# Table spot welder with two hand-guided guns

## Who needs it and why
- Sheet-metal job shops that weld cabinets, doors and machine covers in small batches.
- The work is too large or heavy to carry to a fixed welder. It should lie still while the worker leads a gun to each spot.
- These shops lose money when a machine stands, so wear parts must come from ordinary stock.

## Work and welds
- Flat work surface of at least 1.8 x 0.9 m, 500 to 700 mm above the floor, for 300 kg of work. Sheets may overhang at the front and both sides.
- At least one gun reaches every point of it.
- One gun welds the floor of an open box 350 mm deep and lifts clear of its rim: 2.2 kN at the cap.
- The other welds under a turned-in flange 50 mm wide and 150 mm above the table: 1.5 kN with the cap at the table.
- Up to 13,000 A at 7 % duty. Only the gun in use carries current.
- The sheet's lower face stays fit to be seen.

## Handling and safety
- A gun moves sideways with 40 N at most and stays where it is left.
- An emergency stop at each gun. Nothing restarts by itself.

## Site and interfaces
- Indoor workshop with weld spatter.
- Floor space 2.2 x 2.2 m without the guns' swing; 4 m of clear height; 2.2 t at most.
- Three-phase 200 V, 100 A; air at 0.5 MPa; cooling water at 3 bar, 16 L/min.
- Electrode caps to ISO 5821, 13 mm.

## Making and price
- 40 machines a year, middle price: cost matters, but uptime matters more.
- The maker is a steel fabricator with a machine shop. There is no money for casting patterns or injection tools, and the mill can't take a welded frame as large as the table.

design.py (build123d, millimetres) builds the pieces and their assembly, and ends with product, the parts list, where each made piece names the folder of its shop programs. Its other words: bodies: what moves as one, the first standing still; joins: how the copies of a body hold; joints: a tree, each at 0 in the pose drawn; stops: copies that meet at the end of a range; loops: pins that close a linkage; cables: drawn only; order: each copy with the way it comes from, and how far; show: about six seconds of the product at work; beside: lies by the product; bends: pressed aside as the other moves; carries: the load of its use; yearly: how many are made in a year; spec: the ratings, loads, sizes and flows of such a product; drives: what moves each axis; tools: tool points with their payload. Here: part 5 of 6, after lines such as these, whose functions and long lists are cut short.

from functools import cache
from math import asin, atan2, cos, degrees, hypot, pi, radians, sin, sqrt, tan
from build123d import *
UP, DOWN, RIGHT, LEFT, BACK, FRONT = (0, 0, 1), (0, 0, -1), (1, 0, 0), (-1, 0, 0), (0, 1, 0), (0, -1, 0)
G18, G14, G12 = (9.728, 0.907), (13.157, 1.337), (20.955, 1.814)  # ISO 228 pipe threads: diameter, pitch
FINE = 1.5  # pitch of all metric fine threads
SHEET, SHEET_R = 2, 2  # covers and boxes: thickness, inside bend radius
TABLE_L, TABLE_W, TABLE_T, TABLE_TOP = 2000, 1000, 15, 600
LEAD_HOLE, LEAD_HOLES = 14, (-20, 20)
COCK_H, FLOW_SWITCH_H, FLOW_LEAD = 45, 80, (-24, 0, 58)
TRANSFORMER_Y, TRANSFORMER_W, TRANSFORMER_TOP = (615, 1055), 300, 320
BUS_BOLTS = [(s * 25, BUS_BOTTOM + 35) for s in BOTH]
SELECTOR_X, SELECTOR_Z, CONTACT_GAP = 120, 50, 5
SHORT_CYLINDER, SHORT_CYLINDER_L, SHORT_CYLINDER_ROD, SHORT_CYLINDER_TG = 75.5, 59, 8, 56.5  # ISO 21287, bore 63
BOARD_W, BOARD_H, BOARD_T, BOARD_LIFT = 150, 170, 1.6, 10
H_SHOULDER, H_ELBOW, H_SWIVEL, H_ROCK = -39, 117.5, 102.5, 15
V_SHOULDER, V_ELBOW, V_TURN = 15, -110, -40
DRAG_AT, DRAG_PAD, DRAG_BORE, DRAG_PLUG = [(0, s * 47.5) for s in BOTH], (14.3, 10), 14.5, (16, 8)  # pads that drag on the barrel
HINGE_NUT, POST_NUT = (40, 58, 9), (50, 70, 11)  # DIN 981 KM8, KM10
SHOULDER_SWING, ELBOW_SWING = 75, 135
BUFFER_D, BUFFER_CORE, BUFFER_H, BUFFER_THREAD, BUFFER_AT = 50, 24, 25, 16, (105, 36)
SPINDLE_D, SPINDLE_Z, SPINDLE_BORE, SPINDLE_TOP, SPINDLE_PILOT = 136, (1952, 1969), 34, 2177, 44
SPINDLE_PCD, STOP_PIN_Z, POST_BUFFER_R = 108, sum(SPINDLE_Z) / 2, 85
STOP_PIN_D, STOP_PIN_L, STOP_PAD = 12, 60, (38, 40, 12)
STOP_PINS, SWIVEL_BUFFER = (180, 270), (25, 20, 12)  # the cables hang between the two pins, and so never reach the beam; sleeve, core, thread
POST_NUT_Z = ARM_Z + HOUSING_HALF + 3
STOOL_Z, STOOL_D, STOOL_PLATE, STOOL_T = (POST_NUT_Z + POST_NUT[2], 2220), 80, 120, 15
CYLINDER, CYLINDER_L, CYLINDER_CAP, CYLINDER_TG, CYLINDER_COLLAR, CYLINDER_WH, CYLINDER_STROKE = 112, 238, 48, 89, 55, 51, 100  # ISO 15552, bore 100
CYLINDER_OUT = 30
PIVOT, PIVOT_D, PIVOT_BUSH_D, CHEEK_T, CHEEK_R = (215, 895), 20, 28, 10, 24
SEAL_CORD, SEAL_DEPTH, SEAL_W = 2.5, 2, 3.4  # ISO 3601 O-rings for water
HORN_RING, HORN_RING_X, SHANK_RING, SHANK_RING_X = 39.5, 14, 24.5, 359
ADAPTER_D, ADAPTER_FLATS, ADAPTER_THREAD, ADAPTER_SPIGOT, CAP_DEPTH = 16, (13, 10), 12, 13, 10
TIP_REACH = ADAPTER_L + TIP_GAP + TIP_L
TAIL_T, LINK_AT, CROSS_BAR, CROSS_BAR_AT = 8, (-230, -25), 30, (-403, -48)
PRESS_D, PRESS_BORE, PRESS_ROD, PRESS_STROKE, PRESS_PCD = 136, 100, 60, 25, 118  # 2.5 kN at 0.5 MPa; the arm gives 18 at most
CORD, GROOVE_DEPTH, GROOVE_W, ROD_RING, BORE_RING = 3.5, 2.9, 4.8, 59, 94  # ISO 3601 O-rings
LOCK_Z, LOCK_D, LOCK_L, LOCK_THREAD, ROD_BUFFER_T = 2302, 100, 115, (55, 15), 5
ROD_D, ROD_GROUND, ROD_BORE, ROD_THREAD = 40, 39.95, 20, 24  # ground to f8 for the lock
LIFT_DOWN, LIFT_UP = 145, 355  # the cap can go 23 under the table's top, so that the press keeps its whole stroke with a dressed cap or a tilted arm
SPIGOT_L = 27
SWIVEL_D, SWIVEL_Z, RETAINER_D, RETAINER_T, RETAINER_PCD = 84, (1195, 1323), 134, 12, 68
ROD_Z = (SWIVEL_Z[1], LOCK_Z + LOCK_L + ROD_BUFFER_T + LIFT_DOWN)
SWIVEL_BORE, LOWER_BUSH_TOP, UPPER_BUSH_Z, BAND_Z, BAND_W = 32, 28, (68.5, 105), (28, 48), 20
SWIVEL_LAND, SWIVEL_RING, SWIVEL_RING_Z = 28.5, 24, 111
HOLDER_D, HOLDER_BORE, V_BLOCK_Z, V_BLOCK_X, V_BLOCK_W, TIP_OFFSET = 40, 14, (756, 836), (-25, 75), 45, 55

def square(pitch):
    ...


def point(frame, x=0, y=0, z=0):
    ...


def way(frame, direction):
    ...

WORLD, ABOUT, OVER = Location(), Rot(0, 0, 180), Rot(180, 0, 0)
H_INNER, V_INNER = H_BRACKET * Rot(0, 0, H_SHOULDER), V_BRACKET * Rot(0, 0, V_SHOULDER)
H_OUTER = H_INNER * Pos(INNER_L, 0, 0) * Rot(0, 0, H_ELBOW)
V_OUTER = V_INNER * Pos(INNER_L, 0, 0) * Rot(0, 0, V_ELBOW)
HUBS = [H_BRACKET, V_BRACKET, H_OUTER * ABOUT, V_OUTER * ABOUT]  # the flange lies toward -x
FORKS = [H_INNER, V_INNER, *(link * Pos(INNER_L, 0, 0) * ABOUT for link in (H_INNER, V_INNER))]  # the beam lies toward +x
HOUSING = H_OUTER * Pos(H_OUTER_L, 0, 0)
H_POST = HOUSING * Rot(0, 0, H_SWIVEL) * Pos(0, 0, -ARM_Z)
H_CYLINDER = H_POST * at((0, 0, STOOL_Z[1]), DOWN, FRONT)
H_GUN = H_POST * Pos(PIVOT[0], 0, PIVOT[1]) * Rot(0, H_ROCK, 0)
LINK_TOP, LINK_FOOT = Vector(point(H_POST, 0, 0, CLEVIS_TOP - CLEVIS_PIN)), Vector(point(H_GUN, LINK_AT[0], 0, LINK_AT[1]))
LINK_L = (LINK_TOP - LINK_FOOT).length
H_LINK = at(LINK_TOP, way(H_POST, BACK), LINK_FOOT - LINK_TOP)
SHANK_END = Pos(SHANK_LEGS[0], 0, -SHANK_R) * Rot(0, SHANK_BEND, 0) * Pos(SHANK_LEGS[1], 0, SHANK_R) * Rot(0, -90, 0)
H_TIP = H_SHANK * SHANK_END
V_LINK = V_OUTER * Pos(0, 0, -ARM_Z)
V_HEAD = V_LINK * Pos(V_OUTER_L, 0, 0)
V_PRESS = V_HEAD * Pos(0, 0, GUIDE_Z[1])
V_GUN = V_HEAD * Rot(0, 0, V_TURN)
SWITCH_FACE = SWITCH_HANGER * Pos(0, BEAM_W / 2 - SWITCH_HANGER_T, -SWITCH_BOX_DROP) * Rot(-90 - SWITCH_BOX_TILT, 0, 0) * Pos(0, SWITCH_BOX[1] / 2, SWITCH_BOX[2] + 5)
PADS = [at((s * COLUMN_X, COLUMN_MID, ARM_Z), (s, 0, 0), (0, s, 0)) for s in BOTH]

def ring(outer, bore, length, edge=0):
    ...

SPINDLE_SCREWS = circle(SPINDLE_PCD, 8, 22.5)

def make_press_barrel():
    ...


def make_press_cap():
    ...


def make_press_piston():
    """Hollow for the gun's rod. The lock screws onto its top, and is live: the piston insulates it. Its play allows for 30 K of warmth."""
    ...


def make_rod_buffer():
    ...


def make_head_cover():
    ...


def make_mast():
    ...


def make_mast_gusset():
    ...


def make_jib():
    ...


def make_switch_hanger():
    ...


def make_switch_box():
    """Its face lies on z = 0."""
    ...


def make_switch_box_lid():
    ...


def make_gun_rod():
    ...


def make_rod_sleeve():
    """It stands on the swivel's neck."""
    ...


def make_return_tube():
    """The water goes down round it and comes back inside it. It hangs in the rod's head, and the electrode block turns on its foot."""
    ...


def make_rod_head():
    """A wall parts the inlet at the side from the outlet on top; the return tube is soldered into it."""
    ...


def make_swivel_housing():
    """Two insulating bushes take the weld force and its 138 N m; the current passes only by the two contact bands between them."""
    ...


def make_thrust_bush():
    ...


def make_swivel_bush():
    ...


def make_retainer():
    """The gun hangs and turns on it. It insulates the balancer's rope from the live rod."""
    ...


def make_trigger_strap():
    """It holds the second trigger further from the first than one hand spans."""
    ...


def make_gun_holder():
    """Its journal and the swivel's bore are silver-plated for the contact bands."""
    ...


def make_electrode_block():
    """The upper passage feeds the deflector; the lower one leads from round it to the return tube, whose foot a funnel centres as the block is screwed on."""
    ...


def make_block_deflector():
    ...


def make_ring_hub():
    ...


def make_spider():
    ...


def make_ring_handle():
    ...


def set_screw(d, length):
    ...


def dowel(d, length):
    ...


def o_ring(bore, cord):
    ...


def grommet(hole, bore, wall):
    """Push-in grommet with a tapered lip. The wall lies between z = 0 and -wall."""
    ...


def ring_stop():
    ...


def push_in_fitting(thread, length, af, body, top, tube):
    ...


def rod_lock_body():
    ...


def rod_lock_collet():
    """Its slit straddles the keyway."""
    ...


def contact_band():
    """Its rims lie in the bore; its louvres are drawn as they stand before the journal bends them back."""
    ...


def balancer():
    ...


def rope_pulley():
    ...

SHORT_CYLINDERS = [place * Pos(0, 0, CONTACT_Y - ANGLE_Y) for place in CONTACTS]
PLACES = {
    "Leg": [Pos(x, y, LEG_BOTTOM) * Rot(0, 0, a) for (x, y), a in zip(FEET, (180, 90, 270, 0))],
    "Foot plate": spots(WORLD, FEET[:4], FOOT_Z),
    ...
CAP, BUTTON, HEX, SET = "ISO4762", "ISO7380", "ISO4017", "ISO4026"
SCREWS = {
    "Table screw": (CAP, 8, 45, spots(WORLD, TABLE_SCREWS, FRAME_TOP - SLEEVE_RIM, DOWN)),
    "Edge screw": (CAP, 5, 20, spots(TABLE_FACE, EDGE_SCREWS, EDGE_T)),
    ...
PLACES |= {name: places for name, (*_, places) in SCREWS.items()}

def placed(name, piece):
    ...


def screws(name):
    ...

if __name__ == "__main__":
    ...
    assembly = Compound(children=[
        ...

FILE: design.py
        *placed("Key washer", ring(12, 6.4, 1.6)),  # Key washer
        *placed("Press barrel", make_press_barrel()),  # Press barrel
        *placed("Press cap", make_press_cap()),  # Press cap
        *placed("Press piston", make_press_piston()),  # Press piston
        *placed("Rod ring", o_ring(ROD_RING, CORD)),  # Rod ring
        *placed("Bore ring", o_ring(BORE_RING, CORD)),  # Bore ring
        *placed("Air fitting", push_in_fitting(G18[0], 6, 13, 11.8, 19, 6)),  # Air fitting
        *placed("Rod lock", rod_lock_body()),  # Rod lock
        *placed("Rod lock collet", rod_lock_collet()),  # Rod lock collet
        *placed("Rod buffer", make_rod_buffer()),  # Rod buffer
        *placed("Guide pin", dowel(7.95, 60)),  # Guide pin
        *placed("Head cover", make_head_cover()),  # Head cover
        *placed("Mast", make_mast()),  # Mast
        *placed("Mast gusset", make_mast_gusset()),  # Mast gusset
        *placed("Jib", make_jib()),  # Jib
        *placed("Balancer", balancer()),  # Balancer
        *placed("Rope pulley", rope_pulley()),  # Rope pulley
        *placed("Switch hanger", make_switch_hanger()),  # Switch hanger
        *placed("Switch box", make_switch_box()),  # Switch box
        *placed("Switch box lid", make_switch_box_lid()),  # Switch box lid
        *placed("Box grommet", grommet(LEAD_HOLE, 9.5, SHEET)),  # Box grommet
        *placed("Gun rod", make_gun_rod()),  # Gun rod
        *placed("Rod sleeve", make_rod_sleeve()),  # Rod sleeve
        *placed("Return tube", make_return_tube()),  # Return tube
        *placed("Rod head", make_rod_head()),  # Rod head
        *placed("Swivel housing", make_swivel_housing()),  # Swivel housing
        *placed("Retainer", make_retainer()),  # Retainer
        *placed("Retainer washer", ring(12, 6.4, 1.6)),  # Retainer washer
        *placed("Thrust bush", make_thrust_bush()),  # Thrust bush
        *placed("Swivel bush", make_swivel_bush()),  # Swivel bush
        *placed("Contact band", contact_band()),  # Contact band
        *placed("Ring stop", ring_stop()),  # Ring stop
        *placed("Trigger strap", make_trigger_strap()),  # Trigger strap
        *placed("Gun holder", make_gun_holder()),  # Gun holder
        *placed("Swivel ring", o_ring(SWIVEL_RING, SEAL_CORD)),  # Swivel ring
        *placed("Electrode block", make_electrode_block()),  # Electrode block
        *placed("Block plug", set_screw(G18[0], 8)),  # Block plug
        *placed("Block deflector", make_block_deflector()),  # Block deflector
        *placed("Collar pin", dowel(6, 20)),  # Collar pin
        *placed("Ring hub", make_ring_hub()),  # Ring hub
        *placed("Spider", make_spider()),  # Spider
        *placed("Ring handle", make_ring_handle()),  # Ring handle
        *screws("Table screw"),  # Table screw
        *screws("Edge screw"),  # Edge screw
        *screws("Cover screw"),  # Cover screw
        *screws("Hatch screw"),  # Hatch screw
        *screws("Hood screw"),  # Hood screw
        *screws("Manifold screw"),  # Manifold screw
        *screws("Transformer screw"),  # Transformer screw
        *screws("Bus bolt"),  # Bus bolt
        *screws("Riser bolt"),  # Riser bolt
        *screws("Receiver bolt"),  # Receiver bolt
        *screws("Cleat screw"),  # Cleat screw
        *screws("Return bolt"),  # Return bolt
        *screws("Column bolt"),  # Column bolt
        *screws("Inverter screw"),  # Inverter screw
        *screws("Stand screw"),  # Stand screw
        *screws("Receiver screw"),  # Receiver screw
        *screws("Carrier screw"),  # Carrier screw
        *screws("Contact screw"),  # Contact screw
        *screws("Selector cylinder screw"),  # Selector cylinder screw
        *screws("Angle screw"),  # Angle screw
        *screws("Valve screw"),  # Valve screw
        *screws("Terminal bolt"),  # Terminal bolt
        *screws("Chassis screw"),  # Chassis screw
        *screws("Earth screw"),  # Earth screw
        *screws("Unit screw"),  # Unit screw
        *screws("Board screw"),  # Board screw
        *screws("Door screw"),  # Door screw
        *screws("Panel screw"),  # Panel screw
        *screws("Air unit screw"),  # Air unit screw
        *screws("Bracket screw"),  # Bracket screw
        *screws("Stop screw"),  # Stop screw
        *screws("Flange screw"),  # Flange screw
        *screws("Pin bolt"),  # Pin bolt
        *screws("Bumper screw"),  # Bumper screw
        *screws("Cross screw"),  # Cross screw
        *screws("Rest screw"),  # Rest screw
        *screws("Spindle screw"),  # Spindle screw
        *screws("Stool screw"),  # Stool screw
        *screws("Apron screw"),  # Apron screw
        *screws("Valve box screw"),  # Valve box screw
        *screws("Horn screw"),  # Horn screw
        *screws("Collar screw"),  # Collar screw
        *screws("Gun bolt"),  # Gun bolt
        *screws("Grip screw"),  # Grip screw
        *screws("Trigger screw"),  # Trigger screw
        *screws("Guide screw"),  # Guide screw
        *screws("Key screw"),  # Key screw
        *screws("Press screw"),  # Press screw
        *screws("Head cover screw"),  # Head cover screw
        *screws("Balancer bolt"),  # Balancer bolt
        *screws("Hanger screw"),  # Hanger screw
        *screws("Lid screw"),  # Lid screw
        *screws("Retainer screw"),  # Retainer screw
        *screws("Hub screw"),  # Hub screw
    ])


# ---------------------------------------------------------------- the product

STEEL, SHEET_STEEL, COPPER, PHENOLIC, ALLOY, ALUMINIUM = "mild steel S235", "steel DC01", "copper", "phenolic laminate", "alloy steel 42CrMo4", "aluminium 6061-T6"
RED, BLACK, GREY, TAUPE, BROWN = "#b5303c paint", "#333336 paint", "#4b4942 paint", "#6b6253 paint", "#8f5f3a plastic"
MADE = [
    (STEEL, GREY, "Leg, Foot plate, Long rail, Short rail, Table rib, Backing plate, Pedestal side, Pedestal floor, Pedestal deck, Pedestal back, Lifting bar"),
    (SHEET_STEEL, GREY, "Front cover, Switch panel, Side cover, Rear cover, Side hatch, Back hatch"),
    (STEEL, BLACK, "Column foot, Column front, Cleat pad, Column back, Column left, Column right, Diaphragm, Column top, Shoulder pad, Cylinder angle, Long spacer, Short spacer, Post tube, Post plate, Long gusset, "
                   "Short gusset, Cable hanger, Box bracket, Post cheek, Tail plate, Tail bar, Grip stem, Trigger strap"),
    (SHEET_STEEL, BLACK, "Column hatch, Hood"),
    (STEEL, TAUPE, "Bracket foot, Long bracket, Short bracket, Bracket cap, Bracket face, Swing stop"),
    (STEEL, RED, "Hub barrel, Hub flange, Elbow flange, Shoulder rib, Elbow rib, Shoulder web, Elbow web, Upper fork, Lower fork, Inner beam, Beam cap, Cable cross, Cable rest, Link flange, H beam, Stop pad, Post housing, Stool nut, "
                 "Stool plate, V beam, End plate, Cable lug, Guide sleeve, Guide flange, Cylinder seat, Guide cap, Mast, Mast gusset, Jib, Switch hanger"),
    (SHEET_STEEL, RED, "Cabinet, Cabinet floor, Cabinet roof, Cabinet door, Valve box, Head cover, Switch box, Switch box lid"),
    (ALLOY, RED, "Hinge pin, Post spindle"),
    (STEEL, "steel", "Hinge tube, Post bearing tube"),
    (ALLOY, "blackened steel", "Hinge spacer, Hinge sleeve, Post spacer, Clevis, Pivot pin, Link pin"),
    (STEEL, "zinc steel", "Chassis plate, Pull link"),
    (SHEET_STEEL, "zinc steel", "Apron strip"),
    (SHEET_STEEL, "#ded6bd paint", "Button plate"),
    ("aluminium 5052-H32", "aluminium", "Legend plate"),
    (COPPER, "copper", "Table plate, Cooling tube, Return bar, Riser bar, Gun block, Horn, Shank, Tip adapter, Gun rod, Rod head"),
    (COPPER, "silver", "Receiver, Selector contact"),
    (COPPER, "#93a56f paint", "Gun holder, Electrode block"),
    (STEEL, "#93a56f paint", "Clamp collar"),
    ("brass C360", "brass", "Manifold"),
    ("brass C260", "brass", "Return tube, Block deflector"),
    (COPPER, BLACK, "Swivel housing"),
    (PHENOLIC, BROWN, "Insulating sheet, Table sleeve, Edge strip, Riser cleat, Receiver stand, Contact carrier, Drag pad, Link bush, Pivot bush, Rod key, Thrust bush, Swivel bush"),
    (PHENOLIC, "black plastic", "Retainer, Rod sleeve"),
    ("acetal (POM)", "black plastic", "Press piston"),
    ("PTFE", "white plastic", "Guide bush"),
    ("rubber NBR", "#5a3430 rubber", "Elbow bumper, Rod buffer, Top buffer"),
    ("rubber CR", "black rubber", "Apron"),
    ("PA12", "#9a9c9e plastic", "Grip"),
    (ALUMINIUM, "anodised aluminium", "Press barrel, Press cap"),
    ("stainless steel 304", "stainless steel", "Ring hub, Spider, Ring handle"),
    ("FR4", "green plastic", "Timer board"),
]


def thread(size, start, along, length, male=False):
    d, pitch = size if isinstance(size, tuple) else (size, {3: 0.5, 4: 0.7, 8: 1.25, 10: 1.5, 12: 1.75, 16: 2, 20: 2.5}[size])
    return {"male": male, "d": d, "pitch": pitch, "from": list(start), "to": [a + b * length for a, b in zip(start, along)]}


def unit(name, material, finish, grams, *threads):
    return {"bought": name, "material": material, "finish": finish, "grams": grams, **({"threads": list(threads)} if threads else {})}


def stud(size, length, z=0):
    return thread(size, (0, 0, z), DOWN, length, True)


SHORT_CYLINDER_NAME, CYLINDER_NAME = "compact air cylinder 63 x 10, ISO 21287, 1560 N at 5 bar", "ISO 15552 air cylinder 100 x 100, 3680 N pull at 5 bar"
LOCK_NAME, BEARING_STEEL = "pneumatic rod lock brake for a 40 mm rod, 10 kN, spring applied", "bearing steel 100Cr6"
STOP_NAME, SWIVEL_STOP_NAME = "stopper bolt M16 x 16 with a urethane sleeve 50 x 25, 90 Shore A, 13 thick", "stopper bolt M12 x 12 with a urethane sleeve 25 x 25"
BOUGHT = {
    "Levelling foot": unit("levelling foot M20 x 66, base 80, 1500 kg", "steel", "zinc steel", 620, stud(20, 66, 90)),
    "Foot nut": {"bought": "ISO4035 M20"},
    **dict.fromkeys(("Inlet nipple", "Outlet nipple"), unit("hose fitting G1/2 for a 16 mm hose", "brass", "brass", 45, stud(G12, 13))),
    "Stop cock": unit("mini ball valve G1/4, male and female, 10 bar", "brass", "nickel", 75, stud(G14, 8), thread(G14, (0, 0, COCK_H), DOWN, 11)),
    "Flow switch": unit("water flow switch G1/4 with sight glass and needle valve, set between 1 and 6 L/min, 1 NO, 24 V", "brass", "brass", 170, stud(G14, 8), thread(G14, (0, 0, FLOW_SWITCH_H), DOWN, 11)),
    "Water fitting": unit("push-in fitting R1/4 for 10 mm tube, 10 bar", "brass", "nickel", 29, stud(G14, 7)),
    "Tube union": unit("push-in union 8 to 10 mm, for copper and plastic tube, 10 bar", "brass", "nickel", 38),
    "Air fitting": unit("push-in fitting R1/8 for 6 mm tube, 10 bar", "brass", "nickel", 14, stud(G18, 6)),
    "Transformer": unit("welding transformer with rectifier, 1 kHz, 40 kVA, 13000 A at 7 % duty, water-cooled, with current coil and thermostat", "steel, copper and resin", "#5d6b74 paint", 95000,
                        *(thread(12, (x, y, z), along, 26) for y, along in zip(TRANSFORMER_Y, (BACK, FRONT)) for x, z in BUS_BOLTS)),
    "Inverter": unit("welding inverter, three-phase 200 V, 40 kVA, 1 kHz, water-cooled", "steel", BLACK, 32000),
    "Shunt": unit("laminated flexible copper shunt 100 x 12 x 330, press-welded ends, 3600 A steady", "copper", "copper", 3300),
    "Bus washer": unit("conical spring washer M12, DIN 6796, drawn as tightened", "spring steel", "zinc steel", 12),
    "Return washer": unit("conical spring washer M8, DIN 6796, drawn as tightened", "spring steel", "zinc steel", 3),
    "Cleat washer": {"bought": "ISO7089 M8"},
    **dict.fromkeys(("Stand washer", "Carrier washer"), {"bought": "ISO7089 M10"}),
    **dict.fromkeys(("Key washer", "Retainer washer"), {"bought": "ISO7089 M6"}),
    "Earth washer": unit("serrated lock washer M6, DIN 6798 A", "spring steel", "zinc steel", 0.4),
    "Column grommet": unit("rubber grommet for a 32 mm hole in 12 mm plate", "rubber", "black rubber", 5),
    "Air port grommet": unit("rubber grommet for a 50 mm hole in 12 mm plate", "rubber", "black rubber", 11),
    "Cabinet grommet": unit("rubber grommet for a 70 mm hole in 14 mm plate", "rubber", "black rubber", 17),
    "Chassis grommet": unit("rubber grommet for a 70 mm hole in 6 mm plate", "rubber", "black rubber", 11),
    "Clinch nut": {"bought": "CLINCH M4"},
    "Earth stud": {"bought": "STUD M6x12"},
    "Earth nut": {"bought": "ISO4032 M6"},
    "Bumper sleeve": unit("spacer sleeve 6.2 x 8 x 10", "steel", "zinc steel", 2),
    "Hanger liner": unit("self-adhesive rubber strip 85 x 2", "rubber", "black rubber", 55),
    "Box grommet": unit("rubber grommet for a 14 mm hole in 2 mm sheet", "rubber", "black rubber", 1),
    "Foot switch": unit("foot switch with guard, two stages, 6 A 250 V", "aluminium", "#7f9fb5 paint", 1400),
    "Selector cylinder": unit(SHORT_CYLINDER_NAME, "aluminium", "aluminium", 690, *(thread(8, (x, y, 0), UP, 18) for x, y in square(SHORT_CYLINDER_TG))),
    "Selector cylinder rod": unit(SHORT_CYLINDER_NAME, "stainless steel", "stainless steel", 190, thread(10, (0, 0, SHORT_CYLINDER_L + SHORT_CYLINDER_ROD), DOWN, 18)),
    "Solenoid valve": unit("pneumatic solenoid valve 5/2 with push-in ports and exhaust throttles, 24 V DC 3 W", "aluminium", "#26262a plastic", 220),
    "Cable terminal": unit("terminal of a water-cooled welding cable 250 mm2, for M12", "copper", "copper", 880),
    "Chassis spacer": unit("spacer sleeve 8.4 x 16 x 10", "steel", "zinc steel", 11),
    "Breaker": unit("earth leakage breaker, 3 poles, 200 V 100 A, 30 mA", "thermoset", "#d9d9d2 plastic", 1700),
    "Breaker handle": unit("door-coupled rotary handle with shaft, lockable, for a 22 mm hole", "PA6", "black plastic", 110, stud((22, FINE), 12)),
    "Handle nut": unit("lock nut M22 x 1.5", "PA6", "black plastic", 3, thread((22, FINE), (0, 0, 0), UP, 5)),
    "Fuse block": unit("covered fuse block, 2 poles, with fuses T 3.15 A 250 V", "thermoset", "black plastic", 60),
    "Contactor": unit("contactor, 3 poles, 200 V 125 A, coil 24 V DC 8 W", "thermoset", "#55585c plastic", 1900),
    "Power supply": unit("enclosed power supply, 200 V in, 24 V 4.5 A 108 W out, fused", "aluminium", "aluminium", 480),
    "Safety relay": unit("safety relay, two channels with cross-fault detection and monitored reset, 24 V DC 2 W, contacts 6 A", "PA6", "#d8b92a plastic", 190),
    "Touch panel": unit("touch panel with a 4.3 inch display, RS-485, 24 V DC 5 W, with its seal", "ABS", "#26262a plastic", 300),
    "Door gasket": unit("self-adhesive foam strip 10 x 5, closed-cell EPDM", "foam", "black rubber", 14),
    "Standoff": unit("hexagon standoff M3 x 10, male and female", "brass", "brass", 2, stud(3, 5), thread(3, (0, 0, BOARD_LIFT), DOWN, 7)),
    "Selector switch": unit("panel selector switch 22 mm, 2 positions, maintained", "PA6", "black plastic", 20, stud((22, FINE), 16)),
    "Push button": unit("industrial push button 22 mm, momentary, raised", "PA6", "#3c4436 plastic", 18, stud((22, FINE), 16)),
    "Stop button": unit("emergency stop button 22 mm, 40 mm head, twist release", "PA6", "red plastic", 35, stud((22, FINE), 16)),
    "Contact block": unit("contact block 1 NO + 1 NC, 10 A, with ring nut M22 x 1.5", "PA6", "grey plastic", 30, thread((22, FINE), (0, 0, 0), DOWN, 15)),
    "Stop contacts": unit("contact block 2 NC, positive opening, 10 A, with ring nut M22 x 1.5", "PA6", "grey plastic", 30, thread((22, FINE), (0, 0, 0), DOWN, 15)),
    "Regulator": unit("air pressure regulator G1/4 with gauge and bracket, 0.5 to 8 bar", "aluminium", "#2a2a2c paint", 380),
    "Air service unit": unit("air filter, regulator and lubricator G1/4 with gauge, pressure switch and bracket", "aluminium", "#2a2a2c paint", 1100),
    "Flange dowel": {"bought": "ISO2338 8x30"},
    "Hinge cup": unit("taper roller bearing 30208, 40 x 80 x 19.75", BEARING_STEEL, "ground steel", 139),
    "Hinge cone": unit("taper roller bearing 30208, 40 x 80 x 19.75", BEARING_STEEL, "ground steel", 281),
    "Hinge seal": unit("rotary shaft seal 60 x 80 x 8, type A, nbr", "rubber", "black rubber", 39),
    "Hinge nut": unit("self-locking slotted nut KM8, M40 x 1.5", "steel", "blackened steel", 85, thread((HINGE_NUT[0], FINE), (0, 0, 0), UP, HINGE_NUT[2])),
    "Stop bolt": unit(STOP_NAME, "steel", "blackened steel", 110, stud(BUFFER_THREAD, BUFFER_THREAD, BUFFER_THREAD)),
    "Stop buffer": unit(STOP_NAME, "rubber", "black rubber", 43),
    "Swivel stop": unit(SWIVEL_STOP_NAME, "steel", "blackened steel", 68, stud(SWIVEL_BUFFER[2], SWIVEL_BUFFER[2], SWIVEL_BUFFER[2])),
    "Swivel buffer": unit(SWIVEL_STOP_NAME, "rubber", "black rubber", 5),
    "Drag spring": unit("stack of 5 disc springs DIN 2093 A, 14 x 7.2 x 0.8, 5.5 high when free, 300 N as fitted", "spring steel", "blackened steel", 3.6),
    "Drag plug": unit("socket set screw M16 x 1.5 x 8 with a locking patch", "steel", "blackened steel", 11, stud((DRAG_PLUG[0], FINE), DRAG_PLUG[1])),
    "Horn sleeve": unit("heavy-wall heat-shrink sleeve 75/22", "rubber", "black rubber", 120),
    "Mains gland": unit("cable gland M40 x 1.5 for a 30 mm cable", "brass", "nickel", 150, stud((40, FINE), 11)),
    "Mains gland nut": unit("lock nut M40 x 1.5 for a cable gland", "brass", "nickel", 25, thread((40, FINE), (0, 0, 0), UP, 5)),
    "Pedal gland": unit("cable gland M16 x 1.5 for an 8 mm cable", "brass", "nickel", 22, stud((16, FINE), 11)),
    "Pedal gland nut": unit("lock nut M16 x 1.5 for a cable gland", "brass", "nickel", 8, thread((16, FINE), (0, 0, 0), UP, 5)),
    "Post cup": unit("taper roller bearing 30210, 50 x 90 x 21.75", BEARING_STEEL, "ground steel", 178),
    "Post cone": unit("taper roller bearing 30210, 50 x 90 x 21.75", BEARING_STEEL, "ground steel", 362),
    "Post seal": unit("rotary shaft seal 70 x 90 x 10, type A, nbr", "rubber", "black rubber", 55),
    "Post nut": unit("self-locking slotted nut KM10, M50 x 1.5", "steel", "blackened steel", 148, thread((POST_NUT[0], FINE), (0, 0, 0), UP, POST_NUT[2])),
    "Stop pin": unit("hardened straight pin 12 g6 x 60, steel", "hardened steel", "ground steel", 53),
    "Gun dowel": {"bought": "ISO2338 10x65"},
    "Gun cylinder": unit(CYLINDER_NAME, "aluminium", "anodised aluminium", 3490, *(thread(10, (x, y, 0), DOWN, 18) for x, y in square(CYLINDER_TG)), thread(G12, (0, CYLINDER / 2, -CYLINDER_CAP / 2), FRONT, 14)),
    "Soft-start valve": unit("soft-start fitting G1/2 for 8 mm tube: meter-in needle, opens fully from 1 bar, vents freely", "brass", "nickel", 130, stud(G12, 11)),
    "Electrode cap": unit("spot welding electrode cap ISO 5821 B0, 13 x 18, CuCr1Zr", "chromium zirconium copper", "copper", 13),
    "Shank deflector": unit("water deflector tube, PTFE 4 x 3, with a crimped brass ferrule", "PTFE", "white plastic", 9) | {"flexible": True},
    "Horn ring": {"bought": f"ORING {HORN_RING}x{SEAL_CORD}"},
    "Shank ring": {"bought": f"ORING {SHANK_RING}x{SEAL_CORD}"},
    "Gun cylinder rod": unit(CYLINDER_NAME, "chromed steel C45", "chrome", 1360, stud((20, FINE), 40, CYLINDER_WH + 40)),
    "Clevis pin": {"bought": "ISO2338 10x28"},
    "Link washer": {"bought": "ISO7089 M12"},
    "Link nut": {"bought": "ISO4035 M12"},
    "Pivot washer": {"bought": "ISO7089 M16"},
    "Pivot nut": {"bought": "ISO7040 M16"},
    "Gun nut": {"bought": "ISO7040 M10"},
    "Trigger": unit("thumb trigger switch in a sealed case, 1 NO, 24 V", "PA6", "black plastic", 25),
    "Rod ring": {"bought": f"ORING {ROD_RING}x{CORD}"},
    "Bore ring": {"bought": f"ORING {BORE_RING}x{CORD}"},
    "Swivel ring": {"bought": f"ORING {SWIVEL_RING}x{SEAL_CORD}"},
    "Rod lock": unit(LOCK_NAME, "aluminium", "anodised aluminium", 2000, thread((LOCK_THREAD[0], FINE), (0, 0, 0), UP, LOCK_THREAD[1] + 3)),
    "Rod lock collet": unit(LOCK_NAME, "phosphor bronze", "brass", 900),
    "Guide pin": unit("glass-fibre rod 8 x 60", "glass laminate", "#8a8a60 plastic", 6),
    "Balancer": unit("spring balancer 22 to 30 kg, 1.5 m of rope", "aluminium", "#d2a021 paint", 7600),  # rod, gun and half their cable weigh 28 kg
    "Rope pulley": unit("wire rope pulley block 60 mm with nylon sheave", "steel", "blackened steel", 200),
    "Contact band": unit("louvred spring contact band 20 wide for a 28 mm pin, silver-plated, 2400 A steady", "beryllium copper", "silver", 5) | {"flexible": True},
    "Ring stop": unit("emergency stop button in a sealed case, 30 mm head, twist release, 2 NC", "PA6", "red plastic", 60),
    "Collar pin": {"bought": "ISO2338 6x20"},
    "Block plug": unit("taper screw plug DIN906 R1/8, brass", "brass", "brass", 4, stud(G18, 8)),
}
PIECES = {name: {"folder": name.lower().replace(" ", "_"), "material": material, "finish": finish} for material, finish, names in MADE for name in names.split(", ")}
PIECES |= BOUGHT | {name: {"bought": f"{standard} M{d}x{length}", **({"finish": "blackened steel"} if standard == CAP or name == "Pin bolt" else {})} for name, (standard, d, length, _) in SCREWS.items()}
PIECES["Post spindle"]["threads"] = [stud((POST_NUT[0], FINE), SPINDLE_TOP - POST_NUT_Z + 4, SPINDLE_TOP)]
PIECES["Stool nut"]["threads"] = [thread((POST_NUT[0], FINE), (0, 0, STOOL_Z[0]), UP, SPINDLE_TOP - STOOL_Z[0])]
PIECES["Tip adapter"]["threads"] = [stud((ADAPTER_THREAD, FINE), ADAPTER_SPIGOT - 2.5, ADAPTER_SPIGOT)]
PIECES["Shank"]["threads"] = [thread((ADAPTER_THREAD, FINE), point(SHANK_END), way(SHANK_END, UP), ADAPTER_SPIGOT + 1)]
PIECES["Gun rod"]["threads"] = [thread((ROD_THREAD, FINE), (0, 0, z), along, SPIGOT_L + 3) for z, along in zip(ROD_Z, (UP, DOWN))]
PIECES["Swivel housing"]["threads"] = [stud((ROD_THREAD, FINE), SPIGOT_L - 3, SWIVEL_Z[1] - SWIVEL_Z[0] + SPIGOT_L)]
PIECES["Rod head"]["threads"] = [stud((ROD_THREAD, FINE), SPIGOT_L - 3, -3)]
PIECES["Gun holder"]["threads"] = [stud((ROD_THREAD, FINE), SPIGOT_L - 3, V_BLOCK_Z[1] - 3)]
PIECES["Electrode block"]["threads"] = [thread((ROD_THREAD, FINE), (0, 0, V_BLOCK_Z[1] - V_BLOCK_Z[0]), DOWN, SPIGOT_L + 3), thread((ADAPTER_THREAD, FINE), (TIP_OFFSET, 0, 0), UP, ADAPTER_SPIGOT + 1)]


def every(*kinds):
    """The names of copies: "Leg" for all of them, ("Leg", 1, 2) for some."""
    kinds = [(kind, *range(1, len(PLACES[kind]) + 1)) if isinstance(kind, str) else kind for kind in kinds]
    return [f"{name}-{k}" for name, *numbers in kinds for k in numbers]


def share(name, k, of):
    """The k-th of so many equal shares of a piece's copies, counted from 1."""
    count = len(PLACES[name]) // of
    return (name, *range(count * (k - 1) + 1, count * k + 1))


def hub_parts(k):
    rib, web, plate, n = ("Shoulder rib", "Shoulder web", "Hub flange", k) if k < 3 else ("Elbow rib", "Elbow web", "Elbow flange", k - 2)
    return [("Hub barrel", k), share(web, n, 2), share(rib, n, 2), (plate, n), *(share(name, k, 4) for name in ("Hinge cup", "Hinge seal", "Flange dowel", "Flange screw"))]


def fork_parts(k):
    return [share(name, k, 4) for name in ("Upper fork", "Lower fork", "Beam cap", "Hinge pin", "Hinge sleeve", "Hinge spacer", "Hinge tube", "Hinge nut", "Hinge cone", "Pin bolt", "Drag pad", "Drag spring", "Drag plug")]


def inner_parts(k):
    return [("Inner beam", k), *fork_parts(k), *fork_parts(k + 2), ("Stop bolt", 2 * k - 1, 2 * k), ("Stop buffer", 2 * k - 1, 2 * k), *(share(name, k, 2) for name in ("Elbow bumper", "Bumper sleeve", "Bumper screw", "Cable rest", "Short spacer", "Rest screw"))]


def selector_parts(k):
    return [*(share(name, k, 2) for name in ("Selector cylinder rod", "Contact carrier", "Carrier washer", "Carrier screw", "Selector contact", "Contact screw")), ("Cable terminal", k), ("Terminal bolt", k)]


BODIES = {
    "frame": every("Leg"),
    "H inner link": every(*inner_parts(1), "Cable cross", "Long spacer", "Cross screw"),
    "H outer link": every(*hub_parts(3), ("Link flange", 1), "H beam", "Stop pad", "Post housing", "Post cup", "Post seal", "Swivel stop", "Swivel buffer"),
    "H post": every("Post cone", "Post bearing tube", "Post spindle", "Post spacer", "Post nut", "Stop pin", "Stool nut", "Stool plate", "Stool screw", "Gun cylinder", "Soft-start valve", "Post tube", "Post plate", "Spindle screw", "Long gusset", "Short gusset",
                    "Cable hanger", "Hanger liner", "Box bracket", "Post cheek", "Apron", "Apron strip", "Apron screw", "Valve box", "Valve box screw", ("Solenoid valve", 2), ("Valve screw", 3, 4), ("Clinch nut", 11, 12), ("Trigger", 3), ("Trigger screw", 5, 6), "Stop button", "Stop contacts", "Pivot pin", "Pivot washer", "Pivot nut"),
    "H piston": every("Gun cylinder rod", "Clevis", "Clevis pin"),
    "H link": every("Pull link"),
    "H gun": every("Gun block", "Pivot bush", "Horn", "Horn ring", "Horn screw", "Horn sleeve", "Shank ring", ("Clamp collar", 1), ("Collar screw", 1), "Shank", "Shank deflector", ("Tip adapter", 1), ("Electrode cap", 1),
                   "Tail plate", "Tail bar", "Grip stem", "Grip", "Grip screw", ("Trigger", 1), ("Trigger screw", 1, 2),
                   "Gun dowel", "Gun bolt", "Gun nut", "Link pin", "Link washer", "Link nut", "Link bush", ("Cable terminal", 3), ("Terminal bolt", 3), ("Water fitting", 9, 10)),
    "V inner link": every(*inner_parts(2)),
    "V outer link": every(*hub_parts(4), ("Link flange", 2), "V beam", "End plate", "Cable lug", "Guide sleeve", "Guide flange", "Cylinder seat", "Guide bush", "Guide cap", "Top buffer", "Guide screw", "Rod key", "Key washer", "Key screw", "Press barrel", "Press cap",
                          "Rod ring", ("Bore ring", 2), "Air fitting", "Press screw", "Guide pin", "Head cover", "Head cover screw", "Mast", "Mast gusset", "Jib", "Balancer", "Balancer bolt", "Rope pulley", "Hanger screw", "Switch hanger",
                          "Switch box", "Box grommet", "Switch box lid", ("Clinch nut", 5, 6), "Lid screw", ("Legend plate", 5), ("Selector switch", 5, 6), ("Contact block", 5, 6), ("Solenoid valve", 3, 4), ("Valve screw", 5, 6, 7, 8)),
    "V piston": every("Press piston", ("Bore ring", 1), "Rod lock", "Rod lock collet", "Rod buffer"),
    "V rod": every("Gun rod", "Rod sleeve", "Rod head", "Return tube", "Swivel housing", "Thrust bush", "Swivel bush", "Contact band", "Retainer", "Retainer washer", "Retainer screw", ("Trigger", 2, 4), "Ring stop", "Trigger strap",
                   ("Trigger screw", 3, 4, 7, 8, 9, 10, 11, 12), ("Cable terminal", 4), ("Terminal bolt", 4), ("Water fitting", 11, 12)),
    "V gun": every("Gun holder", "Swivel ring", "Electrode block", "Block plug", "Block deflector", ("Clamp collar", 2), ("Collar screw", 2), "Collar pin", ("Tip adapter", 2), ("Electrode cap", 2), "Ring hub", "Hub screw", "Spider", "Ring handle"),
    "H contact": every(*selector_parts(1)),
    "V contact": every(*selector_parts(2)),
}


def join(how, one, *others):
    return [[a, b, how] for a in every(one) for b in every(*others)]


def pairs(how, ones, others):
    return [[a, b, how] for a, b in zip(every(ones), every(others))]


def hinge_joins(k):
    barrel, webs, ribs, plate, cups, seals, dowels, _ = hub_parts(k)
    inner = ("Inner beam", 2 - k % 2)
    return [*join("weld", barrel, webs, ribs), *join("weld", plate, webs, ribs), *join("weld", webs, ribs), *join("press", barrel, cups, seals),
            *join("press", ("Bracket face", k) if k < 3 else ("Link flange", k - 2), dowels), *join("weld", inner, ("Upper fork", k), ("Lower fork", k), ("Beam cap", k))]


# Steel is MAG welded, the stainless ring TIG welded. The arms are stress relieved before they are faced and bored, a step that is not listed
# The deck is too large for the mill: the column is set plumb on shims under its foot, which are left out
# The table's cooling tube and the V gun's inner water tubes are soft-soldered with tin-silver, which leaves the copper hard. No solder carries weld force or current.
JOINS = [
    *pairs("weld", "Leg", "Foot plate"), *pairs("weld", "Leg", "Table rib"), *join("weld", "Backing plate", "Leg", "Table rib", ("Long rail", 2, 4), ("Short rail", 2, 4, 5, 6)),
    *join("weld", ("Leg", 1, 3), ("Long rail", 1, 2)), *join("weld", ("Leg", 2, 4), ("Long rail", 3, 4)), *join("weld", ("Leg", 1, 2), ("Short rail", 1, 2)), *join("weld", ("Leg", 3, 4), ("Short rail", 3, 4)),
    *join("weld", ("Long rail", 2, 4), ("Short rail", 5, 6)), *join("weld", "Pedestal side", ("Long rail", 3, 4), "Pedestal floor", "Pedestal deck", "Pedestal back"), *join("weld", "Pedestal deck", "Lifting bar"),
    *join("solder", "Table plate", "Cooling tube"), *join("press", "Cooling tube", "Tube union"),
    *join("weld", "Cabinet", "Cabinet floor", "Cabinet roof"), *join("press", "Cabinet", ("Earth stud", 1)), *join("press", "Cabinet floor", ("Clinch nut", 1, 2)), *join("press", "Cabinet roof", ("Clinch nut", 3, 4)),
    *join("press", "Cabinet door", ("Earth stud", 2), ("Clinch nut", 7, 8, 9, 10)), *join("glue", "Cabinet door", "Door gasket"), *join("press", "Switch box lid", ("Clinch nut", 5, 6)), *join("press", "Valve box", ("Clinch nut", 11, 12)),
    *join("weld", "Column foot", "Column front", "Column back", "Column left", "Column right"), *join("weld", "Column front", "Cleat pad"),
    *(weld for side in ("Column left", "Column right") for weld in join("weld", side, "Column front", "Column back", "Diaphragm", "Column top")),
    *join("weld", "Column left", ("Shoulder pad", 1)), *join("weld", "Column right", ("Shoulder pad", 2)),

    *(weld for k, tube in ((1, "Long bracket"), (2, "Short bracket")) for weld in join("weld", tube, ("Bracket foot", k), ("Bracket cap", k), ("Bracket face", k))),
    *(link for k in (1, 2, 3, 4) for link in hinge_joins(k)),
    *join("weld", "H beam", ("Link flange", 1), "Stop pad", "Post housing"), *join("press", "Post housing", "Post cup", "Post seal"), *join("glue", "Post spindle", "Stop pin"), *join("weld", "Stool nut", "Stool plate"),
    *join("weld", "Post tube", "Post plate", "Long gusset", "Short gusset", "Cable hanger", "Box bracket", "Post cheek"), *join("weld", "Post plate", "Long gusset", "Short gusset"), *join("press", "Clevis", "Clevis pin"),
    *join("glue", "Cable hanger", "Hanger liner"),
    *join("clamp", "Gun block", "Horn"), *join("clamp", ("Clamp collar", 1), "Horn"), *join("clamp", "Horn", "Shank"), *join("press", "Horn", "Horn sleeve"), *join("press", "Gun block", "Pivot bush", "Gun dowel"),
    *pairs("press", "Tip adapter", "Electrode cap"), *join("weld", "Tail bar", "Tail plate", "Grip stem"),
    *join("weld", "V beam", ("Link flange", 2), "End plate", "Cable lug", "Guide flange", "Cylinder seat", "Mast", "Mast gusset"), *join("weld", "Guide sleeve", "V beam"), *join("weld", "Mast", "Mast gusset", "Jib"),
    *join("press", "Guide sleeve", "Guide bush"), *join("glue", "Press cap", "Guide pin"), *join("glue", "Rod lock", "Rod buffer"), *join("glue", "Guide cap", "Top buffer"), *join("weld", "Switch hanger", "Switch box"),
    *join("glue", "Gun rod", "Rod sleeve"), *join("press", "Swivel housing", "Thrust bush", "Swivel bush"), *join("solder", "Rod head", "Return tube"), *join("solder", "Electrode block", "Block deflector"),
    *join("press", "Electrode block", "Collar pin"), *join("clamp", ("Clamp collar", 2), "Gun holder"), *join("weld", "Spider", "Ring hub", "Ring handle"), ["Ring handle-1", "Ring handle-2", "weld"],
]


def closing_stroke():
    """How far the gun's cylinder draws in until the cap meets the table."""
    pivot, tip = Vector(point(H_GUN)), Vector(point(H_TIP, z=-TIP_REACH))
    reach = (tip - pivot).length
    rock = H_ROCK + degrees(asin((pivot.Z - TABLE_TOP) / reach) - asin((pivot.Z - tip.Z) / reach))
    x, _, z = point(Pos(PIVOT[0], 0, PIVOT[1]) * Rot(0, rock, 0), LINK_AT[0], 0, LINK_AT[1])
    return round(z + sqrt(LINK_L**2 - x**2) - LINK_TOP.Z - 0.05, 1)


def hinge(name, on, moves, frame, axis=UP, **more):
    return {"name": name, "type": "hinge", "on": on, "moves": moves, "at": point(frame), "axis": way(frame, axis), **more}


def slide(name, on, moves, frame, axis, travel, **more):
    return {**hinge(name, on, moves, frame, axis, **more), "type": "slide", "range": travel}


def swing(half, pose):
    return [round(-half - pose, 1), round(half - pose, 1)]


SWIVEL_SWING = 180 - (STOP_PINS[1] - STOP_PINS[0]) / 2 - degrees(asin((SWIVEL_BUFFER[0] + STOP_PIN_D) / 2 / POST_BUFFER_R))
RANGES = {"H shoulder": swing(SHOULDER_SWING, H_SHOULDER), "V shoulder": swing(SHOULDER_SWING, V_SHOULDER), "H elbow": swing(ELBOW_SWING, H_ELBOW), "V elbow": swing(ELBOW_SWING, V_ELBOW), "H swivel": swing(SWIVEL_SWING, H_SWIVEL + sum(STOP_PINS) / 2 - 360)}
H_LEVER = point(H_POST.inverse() * H_TIP, z=-TIP_REACH)[0] - PIVOT[0]
H_CLOSE, V_CLOSE = closing_stroke(), 2
V_LOWER = V_BLOCK_Z[0] - TIP_REACH - TABLE_TOP - V_CLOSE
JOINTS = [
    hinge("H shoulder", "frame", "H inner link", H_INNER, range=RANGES["H shoulder"], after={"H elbow": -H_ELBOW, "V shoulder": RANGES["V shoulder"][1]}, holds_by=["Drag pad-1", "Hub barrel-1"]),
    hinge("H elbow", "H inner link", "H outer link", H_OUTER, range=RANGES["H elbow"], after={"H shoulder": 20}, holds_by=["Drag pad-5", "Hub barrel-3"]),
    hinge("H swivel", "H outer link", "H post", HOUSING, range=RANGES["H swivel"]),
    slide("H cylinder", "H post", "H piston", H_CYLINDER, UP, [-H_CLOSE, CYLINDER_STROKE - CYLINDER_OUT]),
    hinge("H link", "H piston", "H link", H_LINK),
    hinge("H rock", "H post", "H gun", H_GUN, BACK),
    hinge("V shoulder", "frame", "V inner link", V_INNER, range=RANGES["V shoulder"], after={"H elbow": -H_ELBOW, "V elbow": -V_ELBOW}, holds_by=["Drag pad-3", "Hub barrel-2"]),
    hinge("V elbow", "V inner link", "V outer link", V_OUTER, range=RANGES["V elbow"], holds_by=["Drag pad-7", "Hub barrel-4"]),
    slide("V press", "V outer link", "V piston", V_PRESS, DOWN, [0, PRESS_STROKE]),
    slide("V lift", "V piston", "V rod", V_HEAD * Pos(0, 0, LOCK_Z + LOCK_L / 2), UP, [-LIFT_DOWN, LIFT_UP], after={"V elbow": -V_ELBOW}, holds_by=["Rod lock collet-1", "Gun rod-1"]),
    hinge("V turn", "V rod", "V gun", V_GUN * Pos(0, 0, SWIVEL_Z[0] + BAND_Z[1])),
    slide("H select", "frame", "H contact", SHORT_CYLINDERS[0], UP, [0, CONTACT_GAP]),
    slide("V select", "frame", "V contact", SHORT_CYLINDERS[1], UP, [0, CONTACT_GAP]),
]
STOPS = [
    *({"joint": joint, "at": RANGES[joint][end], "between": between} for joint, end, between in [
        ("H shoulder", 0, ["Stop buffer-1", "Swing stop-1"]), ("H shoulder", 1, ["Stop buffer-2", "Swing stop-1"]), ("V shoulder", 0, ["Stop buffer-3", "Swing stop-2"]), ("V shoulder", 1, ["Stop buffer-4", "Swing stop-2"]),
        ("H elbow", 0, ["Elbow bumper-2", "Elbow flange-1"]), ("H elbow", 1, ["Elbow bumper-1", "Elbow flange-1"]), ("V elbow", 0, ["Elbow bumper-4", "Elbow flange-2"]), ("V elbow", 1, ["Elbow bumper-3", "Elbow flange-2"]),
        ("H swivel", 0, ["Stop pin-1", "Swivel buffer-1"]), ("H swivel", 1, ["Stop pin-2", "Swivel buffer-1"])]),
    {"joint": "V lift", "at": -LIFT_DOWN, "between": ["Rod head-1", "Rod buffer-1"]},
    {"joint": "V lift", "at": LIFT_UP, "between": ["Rod sleeve-1", "Top buffer-1"]},
    {"joint": "V press", "at": 0, "between": ["Press piston-1", "Press cap-1"]},
    {"joint": "V press", "at": PRESS_STROKE, "between": ["Press piston-1", "Press barrel-1"]},
    {"joint": "H select", "at": CONTACT_GAP, "between": ["Selector contact-1", "Receiver-1"]},
    {"joint": "V select", "at": CONTACT_GAP, "between": ["Selector contact-2", "Receiver-1"]},
]


def put(kind, source, travel, frame=None):
    """Steps for these copies. They come from source, a direction in the given frame or else in each copy's own."""
    steps = {}
    for name in every(kind):
        piece, _, number = name.rpartition("-")
        steps.setdefault(tuple(way(frame or PLACES[piece][int(number) - 1], source)), []).append(name)
    return [{"put": names, "from": list(direction), "travel": travel} for direction, names in steps.items()]


def first(kind):
    return [{"put": every(kind)}]


def screw_in(*kinds):
    return [step for kind in kinds for step in put(kind, UP, SCREWS[kind if isinstance(kind, str) else kind[0]][2] + 2)]


def together(kinds, source, travel, frame=WORLD):
    return [{"put": every(*kinds), "from": way(frame, source), "travel": travel}]


def aside(name, steps, source=None, travel=0, frame=WORLD):
    """A group that is built aside and then put as one."""
    return [{"group": name, "steps": steps}, {"put": ["@" + name], **({"from": way(frame, source), "travel": travel} if source else {})}]


def by_way_of(kind, *moves, frame=WORLD):
    return [{"put": [name], "path": [way(frame, move) for move in moves]} for name in ([kind] if isinstance(kind, str) and kind.startswith("@") else every(kind))]


def opened(kind):
    """An O-ring is stretched or folded into its groove. The horn's sleeve is slid on wide and then shrunk"""
    return [{"put": [name], "in_place": "opened"} for name in every(kind)]


def bearings(cup, cone, seal, numbers, tube, frame):
    upper, lower = (together([(cup, k), (cone, k)], end, 40, frame) + put((seal, k), end, 15, frame) for k, end in zip(numbers, (UP, DOWN)))
    return [*upper, *put(tube, DOWN, 140, frame), *lower]


def hub_steps(k):
    barrel, webs, ribs, plate, cups, *_ = hub_parts(k)
    hub = HUBS[k - 1]
    return [*first(barrel), *put(webs, LEFT, 30, hub), *put(ribs, LEFT, 30, hub), *put(plate, LEFT, 30, hub), *bearings("Hinge cup", "Hinge cone", "Hinge seal", cups[1:], ("Hinge tube", k), hub),
            *put(("Hinge spacer", k), DOWN, 20)]


def hub_on_flange(k):
    return [*put(share("Flange dowel", k, 4), UP, 30), *aside(f"hub {k}", hub_steps(k), RIGHT, 30, HUBS[k - 1]), *screw_in(share("Flange screw", k, 4))]


def buffer_steps(k):
    return together([("Stop bolt", k), ("Stop buffer", k)], DOWN, 20)


def pin_steps(k):
    return [*put(("Hinge sleeve", k), UP, 45), *put(("Hinge pin", k), DOWN, 215), *screw_in(share("Pin bolt", k, 4)), *put(("Hinge nut", k), UP, 15),
            *(step for name in ("Drag pad", "Drag spring", "Drag plug") for step in put(share(name, k, 4), UP, 25))]


def bracket_steps(k, tube):
    return [*aside(f"bracket {k}", [*first(tube), *put(("Bracket foot", k), DOWN, 30), *put(("Bracket cap", k), UP, 10), *put(("Bracket face", k), UP, 30)], UP, 30, PADS[k - 1]),
            *screw_in(share("Bracket screw", k, 2)), *hub_on_flange(k), *put(("Swing stop", k), DOWN, 20), *screw_in(share("Stop screw", k, 2))]


def inner_steps(k):
    link = [*first(("Inner beam", k)), *put(("Beam cap", k, k + 2), DOWN, 10), *put(("Upper fork", k, k + 2), UP, 25), *put(("Lower fork", k, k + 2), DOWN, 25)]
    return [*aside(f"inner link {k}", link, RIGHT, 160, FORKS[k - 1]), *pin_steps(k), *buffer_steps(2 * k - 1), *buffer_steps(2 * k),
            *put(share("Elbow bumper", k, 2), UP, 15), *put(share("Bumper sleeve", k, 2), UP, 12), *screw_in(share("Bumper screw", k, 2))]


def elbow_steps(k, name, steps):
    return [*aside(name, steps, LEFT, 160, FORKS[k + 1]), *pin_steps(k + 2), *put(share("Short spacer", k, 2), UP, 20), *put(("Cable rest", k), UP, 20), *screw_in(share("Rest screw", k, 2))]


def switch_steps(head, contacts):
    return [*put(head, UP, 20), *put(("Contact block", *contacts), DOWN, 18)]


def earth_steps(k):
    return [*put(("Earth stud", k), DOWN, 14), *put(("Earth washer", k + 5), UP, 12), *put(("Earth nut", k), UP, 12)]


def terminal_steps(k):
    return [*put(("Cable terminal", k), UP, 20), *screw_in(("Terminal bolt", k))]


def valve_steps(*numbers):
    return [*put(("Solenoid valve", *numbers), UP, 40), *screw_in(*(share("Valve screw", k, 4) for k in numbers))]


BASE_STEPS = [
    *first("Backing plate"), *put("Leg", DOWN, 30), *put(("Long rail", 2, 4), DOWN, 460, WORLD), *put(("Short rail", 2, 4, 5, 6), DOWN, 460, WORLD), *put(("Long rail", 1, 3), DOWN, 150, WORLD),
    *put(("Short rail", 1, 3), DOWN, 150, WORLD), *put("Table rib", DOWN, 30, WORLD), *put("Foot plate", DOWN, 30), *put("Pedestal side", BACK, 100, WORLD), *put("Pedestal floor", DOWN, 30),
    *put("Pedestal deck", BACK, 1010, WORLD), *put("Pedestal back", BACK, 20, WORLD), *put("Lifting bar", UP, 30, WORLD),
    *(step for k in range(1, 7) for step in aside(f"foot {k}", [*first(("Levelling foot", k)), *put(("Foot nut", k), DOWN, 65)], DOWN, 60)),
    *put("Transformer", BACK, 830), *by_way_of("Transformer screw", (0, 0, 285), (0, 830, 0)), *put(("Earth washer", 5), UP, 5), *screw_in(("Earth screw", 5)),
    *(step for k, s, valves in ((1, -1, "Stop cock"), (2, 1, "Flow switch")) for step in [
        {"group": f"manifold {k}", "steps": [*first(("Manifold", k)), *put(valves, UP, 10), *put(share("Water fitting", k, 3), UP, 10)]},
        *by_way_of(f"@manifold {k}", (0, -15, 0), (0, 0, 100), (0, -115, 0), (s * 150, 0, 0)), *by_way_of(share("Manifold screw", k, 2), (0, 0, 100), (s * 150, 0, 0))]),
    *put("Inlet nipple", UP, 30), *put("Outlet nipple", UP, 30),
    *by_way_of("Return bar", (0, 0, -32), (0, -300, 0), (0, 0, -105), (0, -480, 0), (0, 0, 105), (0, -400, 0)), *put(("Bus washer", 1, 2), UP, 5), *screw_in("Bus bolt"),
    *put("Insulating sheet", UP, 20), *aside("table", [*first("Table plate"), *put("Cooling tube", DOWN, 20)], UP, 140), *put("Tube union", DOWN, 20), *put("Table sleeve", DOWN, 25), *screw_in("Table screw"),
    *put("Return washer", UP, 5), *screw_in("Return bolt"), *put("Edge strip", UP, 10), *screw_in("Edge screw"),
]
COLUMN_STEPS = [
    *aside("column", [*first("Column foot"), *put("Column front", UP, 30, WORLD), *put("Cleat pad", DOWN, 20), *put("Column left", BACK, 30, WORLD), *put("Column right", BACK, 30, WORLD), *put("Diaphragm", BACK, 270), *put("Column top", UP, 20),
                      *put("Column back", BACK, 20, WORLD), *put("Shoulder pad", UP, 20)], UP, 110), *screw_in("Column bolt"), *put("Column grommet", UP, 18), *put("Air port grommet", UP, 18),
    *aside("receiver", [*first("Receiver stand"), *put("Receiver", DOWN, 20), *screw_in("Receiver screw")], UP, 20), *put("Stand washer", UP, 5), *screw_in("Stand screw"),
    *aside("riser", [*first("Riser bar"), *put("Shunt", BACK, 20), *put(("Bus washer", 5, 6), UP, 5), *screw_in(("Riser bolt", 3, 4))], UP, 2150),
    *put(("Bus washer", 3, 4, 7, 8), UP, 5), *screw_in("Receiver bolt", ("Riser bolt", 1, 2)),
    *by_way_of(("Riser cleat", 1), (0, 0, 45), (0, -12, 0), (126, 0, 0), (0, 75, 0), (-126, 0, 0), (0, 220, 0)), *put(("Riser cleat", 2), DOWN, 220), *put("Cleat washer", UP, 5), *screw_in("Cleat screw"),
    *aside("selector", [*first("Cylinder angle"), *(step for k in (1, 2) for step in together([("Selector cylinder", k), ("Selector cylinder rod", k)], FRONT, 20)), *screw_in("Selector cylinder screw"),
                        *put("Contact carrier", UP, 20), *put("Carrier washer", UP, 20), *screw_in("Carrier screw"), *put("Selector contact", UP, 20), *screw_in("Contact screw")], UP, 120), *screw_in("Angle screw"),
    *terminal_steps(1), *terminal_steps(2), *valve_steps(1), *put("Inverter", BACK, 190), *screw_in("Inverter screw"),
    *aside("cabinet", [*first("Cabinet"), *put("Cabinet floor", DOWN, 10), *put("Cabinet roof", UP, 10), *put(("Clinch nut", 1, 2, 3, 4), UP, 5), *earth_steps(1),
                       *(step for name in ("Mains gland", "Pedal gland") for step in put(name, UP, 15) + put(name + " nut", UP, 12)), *put("Button plate", UP, 5), *switch_steps("Push button", range(7, 13))], LEFT, 20),
    *put("Cabinet grommet", UP, 20), *put("Chassis spacer", DOWN, 215),
    {"put": every("Chassis plate"), "from": list(LEFT), "travel": 210}, *put(("Earth washer", 1, 2, 3, 4), UP, 5), *screw_in("Chassis screw", ("Earth screw", 1, 2, 3, 4)), *put("Chassis grommet", UP, 12),
    *put("Breaker", UP, 200), *put("Contactor", UP, 200), *put("Fuse block", UP, 200), *put("Power supply", UP, 200), *put("Safety relay", UP, 200), *screw_in("Unit screw"),
    *put("Standoff", UP, 200), *put("Timer board", UP, 200), *screw_in("Board screw"), *put("Regulator", UP, 20), *put("Air service unit", UP, 20), *screw_in("Air unit screw"),
    *bracket_steps(1, "Long bracket"), *bracket_steps(2, "Short bracket"),
]
H_GUN_STEPS = [
    *first("Gun block"), *opened("Horn ring"), *aside("horn", [*first("Horn"), *opened("Horn sleeve"), *opened("Shank ring"), *put(("Clamp collar", 1), UP, 25)], RIGHT, 90, H_GUN), *screw_in("Horn screw"),
    *aside("shank", [*first("Shank"), {"put": every("Shank deflector"), "in_place": "threaded"}, *put(("Tip adapter", 1), DOWN, 40)], RIGHT, 85, H_GUN), *screw_in(("Collar screw", 1)),
    *put(("Electrode cap", 1), DOWN, 15), *put(("Water fitting", 9, 10), UP, 12),
    *aside("tail", [*first("Tail bar"), *put(("Tail plate", 1), UP, 10), *put(("Tail plate", 2), DOWN, 10), *put("Grip stem", UP, 20, H_GUN), *put("Grip", UP, 110), *screw_in("Grip screw"),
                    *put(("Trigger", 1), UP, 10), *screw_in(("Trigger screw", 1, 2))], UP, 70, H_GUN),
    *put("Gun dowel", UP, 70), *put("Pivot bush", UP, 35), *screw_in("Gun bolt"), *put("Gun nut", UP, 18), *terminal_steps(3),
]
H_ARM_STEPS = [
    *first("H beam"), *put(("Link flange", 1), UP, 20), *put("Stop pad", RIGHT, 70), *put("Post housing", RIGHT, 40), *bearings("Post cup", "Post cone", "Post seal", (1, 2), "Post bearing tube", HOUSING), *hub_on_flange(3),
    *aside("post", [*first("Post tube"), *put("Post plate", UP, 20), *put("Long gusset", RIGHT, 35), *put("Short gusset", RIGHT, 35), *put("Cable hanger", LEFT, 40), *put("Box bracket", LEFT, 20), *put(("Post cheek", 1), UP, 15), *put(("Post cheek", 2), DOWN, 15),
                    *put("Post spindle", UP, 10),
                    *(step for k, (x, y) in enumerate(SPINDLE_SCREWS, 1) for step in by_way_of(("Spindle screw", k), (0, 0, -35), (2 * x, 2 * y, 0), frame=H_POST)), *put("Stop pin", UP, 35)], DOWN, 215),
    *put("Hanger liner", DOWN, 90), *put("Post spacer", UP, 55), *put("Post nut", UP, 40), *together(["Swivel stop", "Swivel buffer"], DOWN, 20),
    {"group": "gun cylinder", "steps": [*first("Stool nut"), *put("Stool plate", UP, 20), *together(["Gun cylinder", "Gun cylinder rod"], UP, 130), *screw_in("Stool screw"), *put("Clevis", DOWN, 45), *put("Pull link", RIGHT, 30),
                                        *put("Clevis pin", UP, 35), *put("Soft-start valve", UP, 14)]},
    *by_way_of("@gun cylinder", (0, 0, 140), (-point(H_POST.inverse() * Pos(LINK_FOOT))[0], 0, 860), (0, 0, 280), frame=H_POST),
    *put("Link bush", UP, 10), *aside("H gun", H_GUN_STEPS, DOWN, 120), *put("Pivot pin", UP, 125), *put("Pivot washer", UP, 30), *put("Pivot nut", UP, 28), *put("Link pin", UP, 80), *put("Link washer", UP, 14), *put("Link nut", UP, 12),
    *put(("Apron", 1), UP, 10), *put(("Apron", 2), DOWN, 10), *put(("Apron strip", 1, 2), UP, 10), *put(("Apron strip", 3, 4), DOWN, 10), *screw_in("Apron screw"),
    *valve_steps(2), *aside("valve box", [*first("Valve box"), *put(("Clinch nut", 11, 12), UP, 5), *put("Stop button", UP, 20), *put("Stop contacts", DOWN, 18), *put(("Trigger", 3), UP, 10), *screw_in(("Trigger screw", 5, 6))], LEFT, 70, H_POST), *screw_in("Valve box screw"),
]
V_GUN_STEPS = [
    *first("Swivel housing"), *put("Swivel bush", DOWN, 110), *put(("Contact band", 2), DOWN, 75), *put(("Contact band", 1), DOWN, 55), *put("Thrust bush", DOWN, 30),
    *aside("holder", [*first("Gun holder"), *opened("Swivel ring")], DOWN, 120), *put("Retainer", DOWN, 410), *put("Retainer washer", UP, 5), *screw_in("Retainer screw"),
    *put(("Trigger", 2), UP, 10), *put("Ring stop", UP, 10), *put("Trigger strap", UP, 10), *screw_in(("Trigger screw", 3, 4, 9, 10, 11, 12)), *put(("Trigger", 4), UP, 10), *screw_in(("Trigger screw", 7, 8)), *aside("rod", [*first("Gun rod"), *put("Rod sleeve", DOWN, 260)], UP, 30),
    *aside("ring", [*first("Spider"), *put("Ring hub", DOWN, 15), *put(("Ring handle", 1), BACK, 30), *put(("Ring handle", 2), BACK, 30)], DOWN, 400), *screw_in("Hub screw"),
]
V_TIP_STEPS = [
    *first("Electrode block"), *put("Block deflector", DOWN, 45), *put(("Tip adapter", 2), DOWN, 40), *put("Block plug", UP, 10), *put(("Electrode cap", 2), DOWN, 15), *put("Collar pin", UP, 15), *put(("Clamp collar", 2), UP, 10),
]
V_ARM_STEPS = [
    *first("V beam"), *put("Guide sleeve", UP, 175), *put("Guide flange", DOWN, 20), *put("Cylinder seat", UP, 20), *put("End plate", UP, 10), *put("Cable lug", BACK, 20), *put(("Link flange", 2), UP, 20), *put("Mast", UP, 20), *put("Mast gusset", RIGHT, 30), *put("Jib", RIGHT, 30),
    *put(("Guide bush", 1), DOWN, 45), *put(("Guide bush", 2), UP, 45), *put("Guide cap", DOWN, 15), *screw_in("Guide screw"), *put("Top buffer", DOWN, 10), *hub_on_flange(4),
    *aside("press", [*first("Press barrel"), *opened(("Rod ring", 1)), *aside("piston", [*first("Press piston"), *opened(("Bore ring", 1))], UP, 90),
                     *aside("cap", [*first("Press cap"), *opened(("Rod ring", 2)), *opened(("Bore ring", 2))], UP, 80), *put("Air fitting", UP, 10)], UP, 150), *screw_in("Press screw"),
    *together(["Rod lock", "Rod lock collet"], UP, 20), *put("Rod buffer", UP, 10), *put("Guide pin", UP, 60), *aside("V gun", V_GUN_STEPS, DOWN, 680), *put("Rod key", FRONT, 10), *put("Key washer", UP, 5), *screw_in("Key screw"),
    *aside("rod head", [*first("Rod head"), *put("Return tube", DOWN, 75)], UP, 1800), *aside("electrode", V_TIP_STEPS, DOWN, 80), *screw_in(("Collar screw", 2)),
    *put(("Water fitting", 11, 12), UP, 12), *terminal_steps(4), *put("Head cover", RIGHT, 165), *screw_in("Head cover screw"),
    *put(("Solenoid valve", 3, 4), UP, 40), *by_way_of(("Valve screw", 5, 6, 7, 8), (0, 0, 45), (0, 200, 0), frame=V_LINK), *put("Balancer", BACK, 70), *screw_in("Balancer bolt"),
    *put("Rope pulley", DOWN, 20), *put(("Hanger screw", 1, 2), UP, 70),
    *aside("switch box", [*first("Switch box"), *put("Switch hanger", FRONT, 20, SWITCH_FACE), *put("Box grommet", UP, 8), *put(("Legend plate", 5), UP, 5), *switch_steps(("Selector switch", 5, 6), (5, 6)),
                          *aside("lid", [*first("Switch box lid"), *put(("Clinch nut", 5, 6), UP, 5)], DOWN, 25, SWITCH_FACE), *screw_in("Lid screw")], DOWN, 20),
    *screw_in(("Hanger screw", 3, 4)),
]
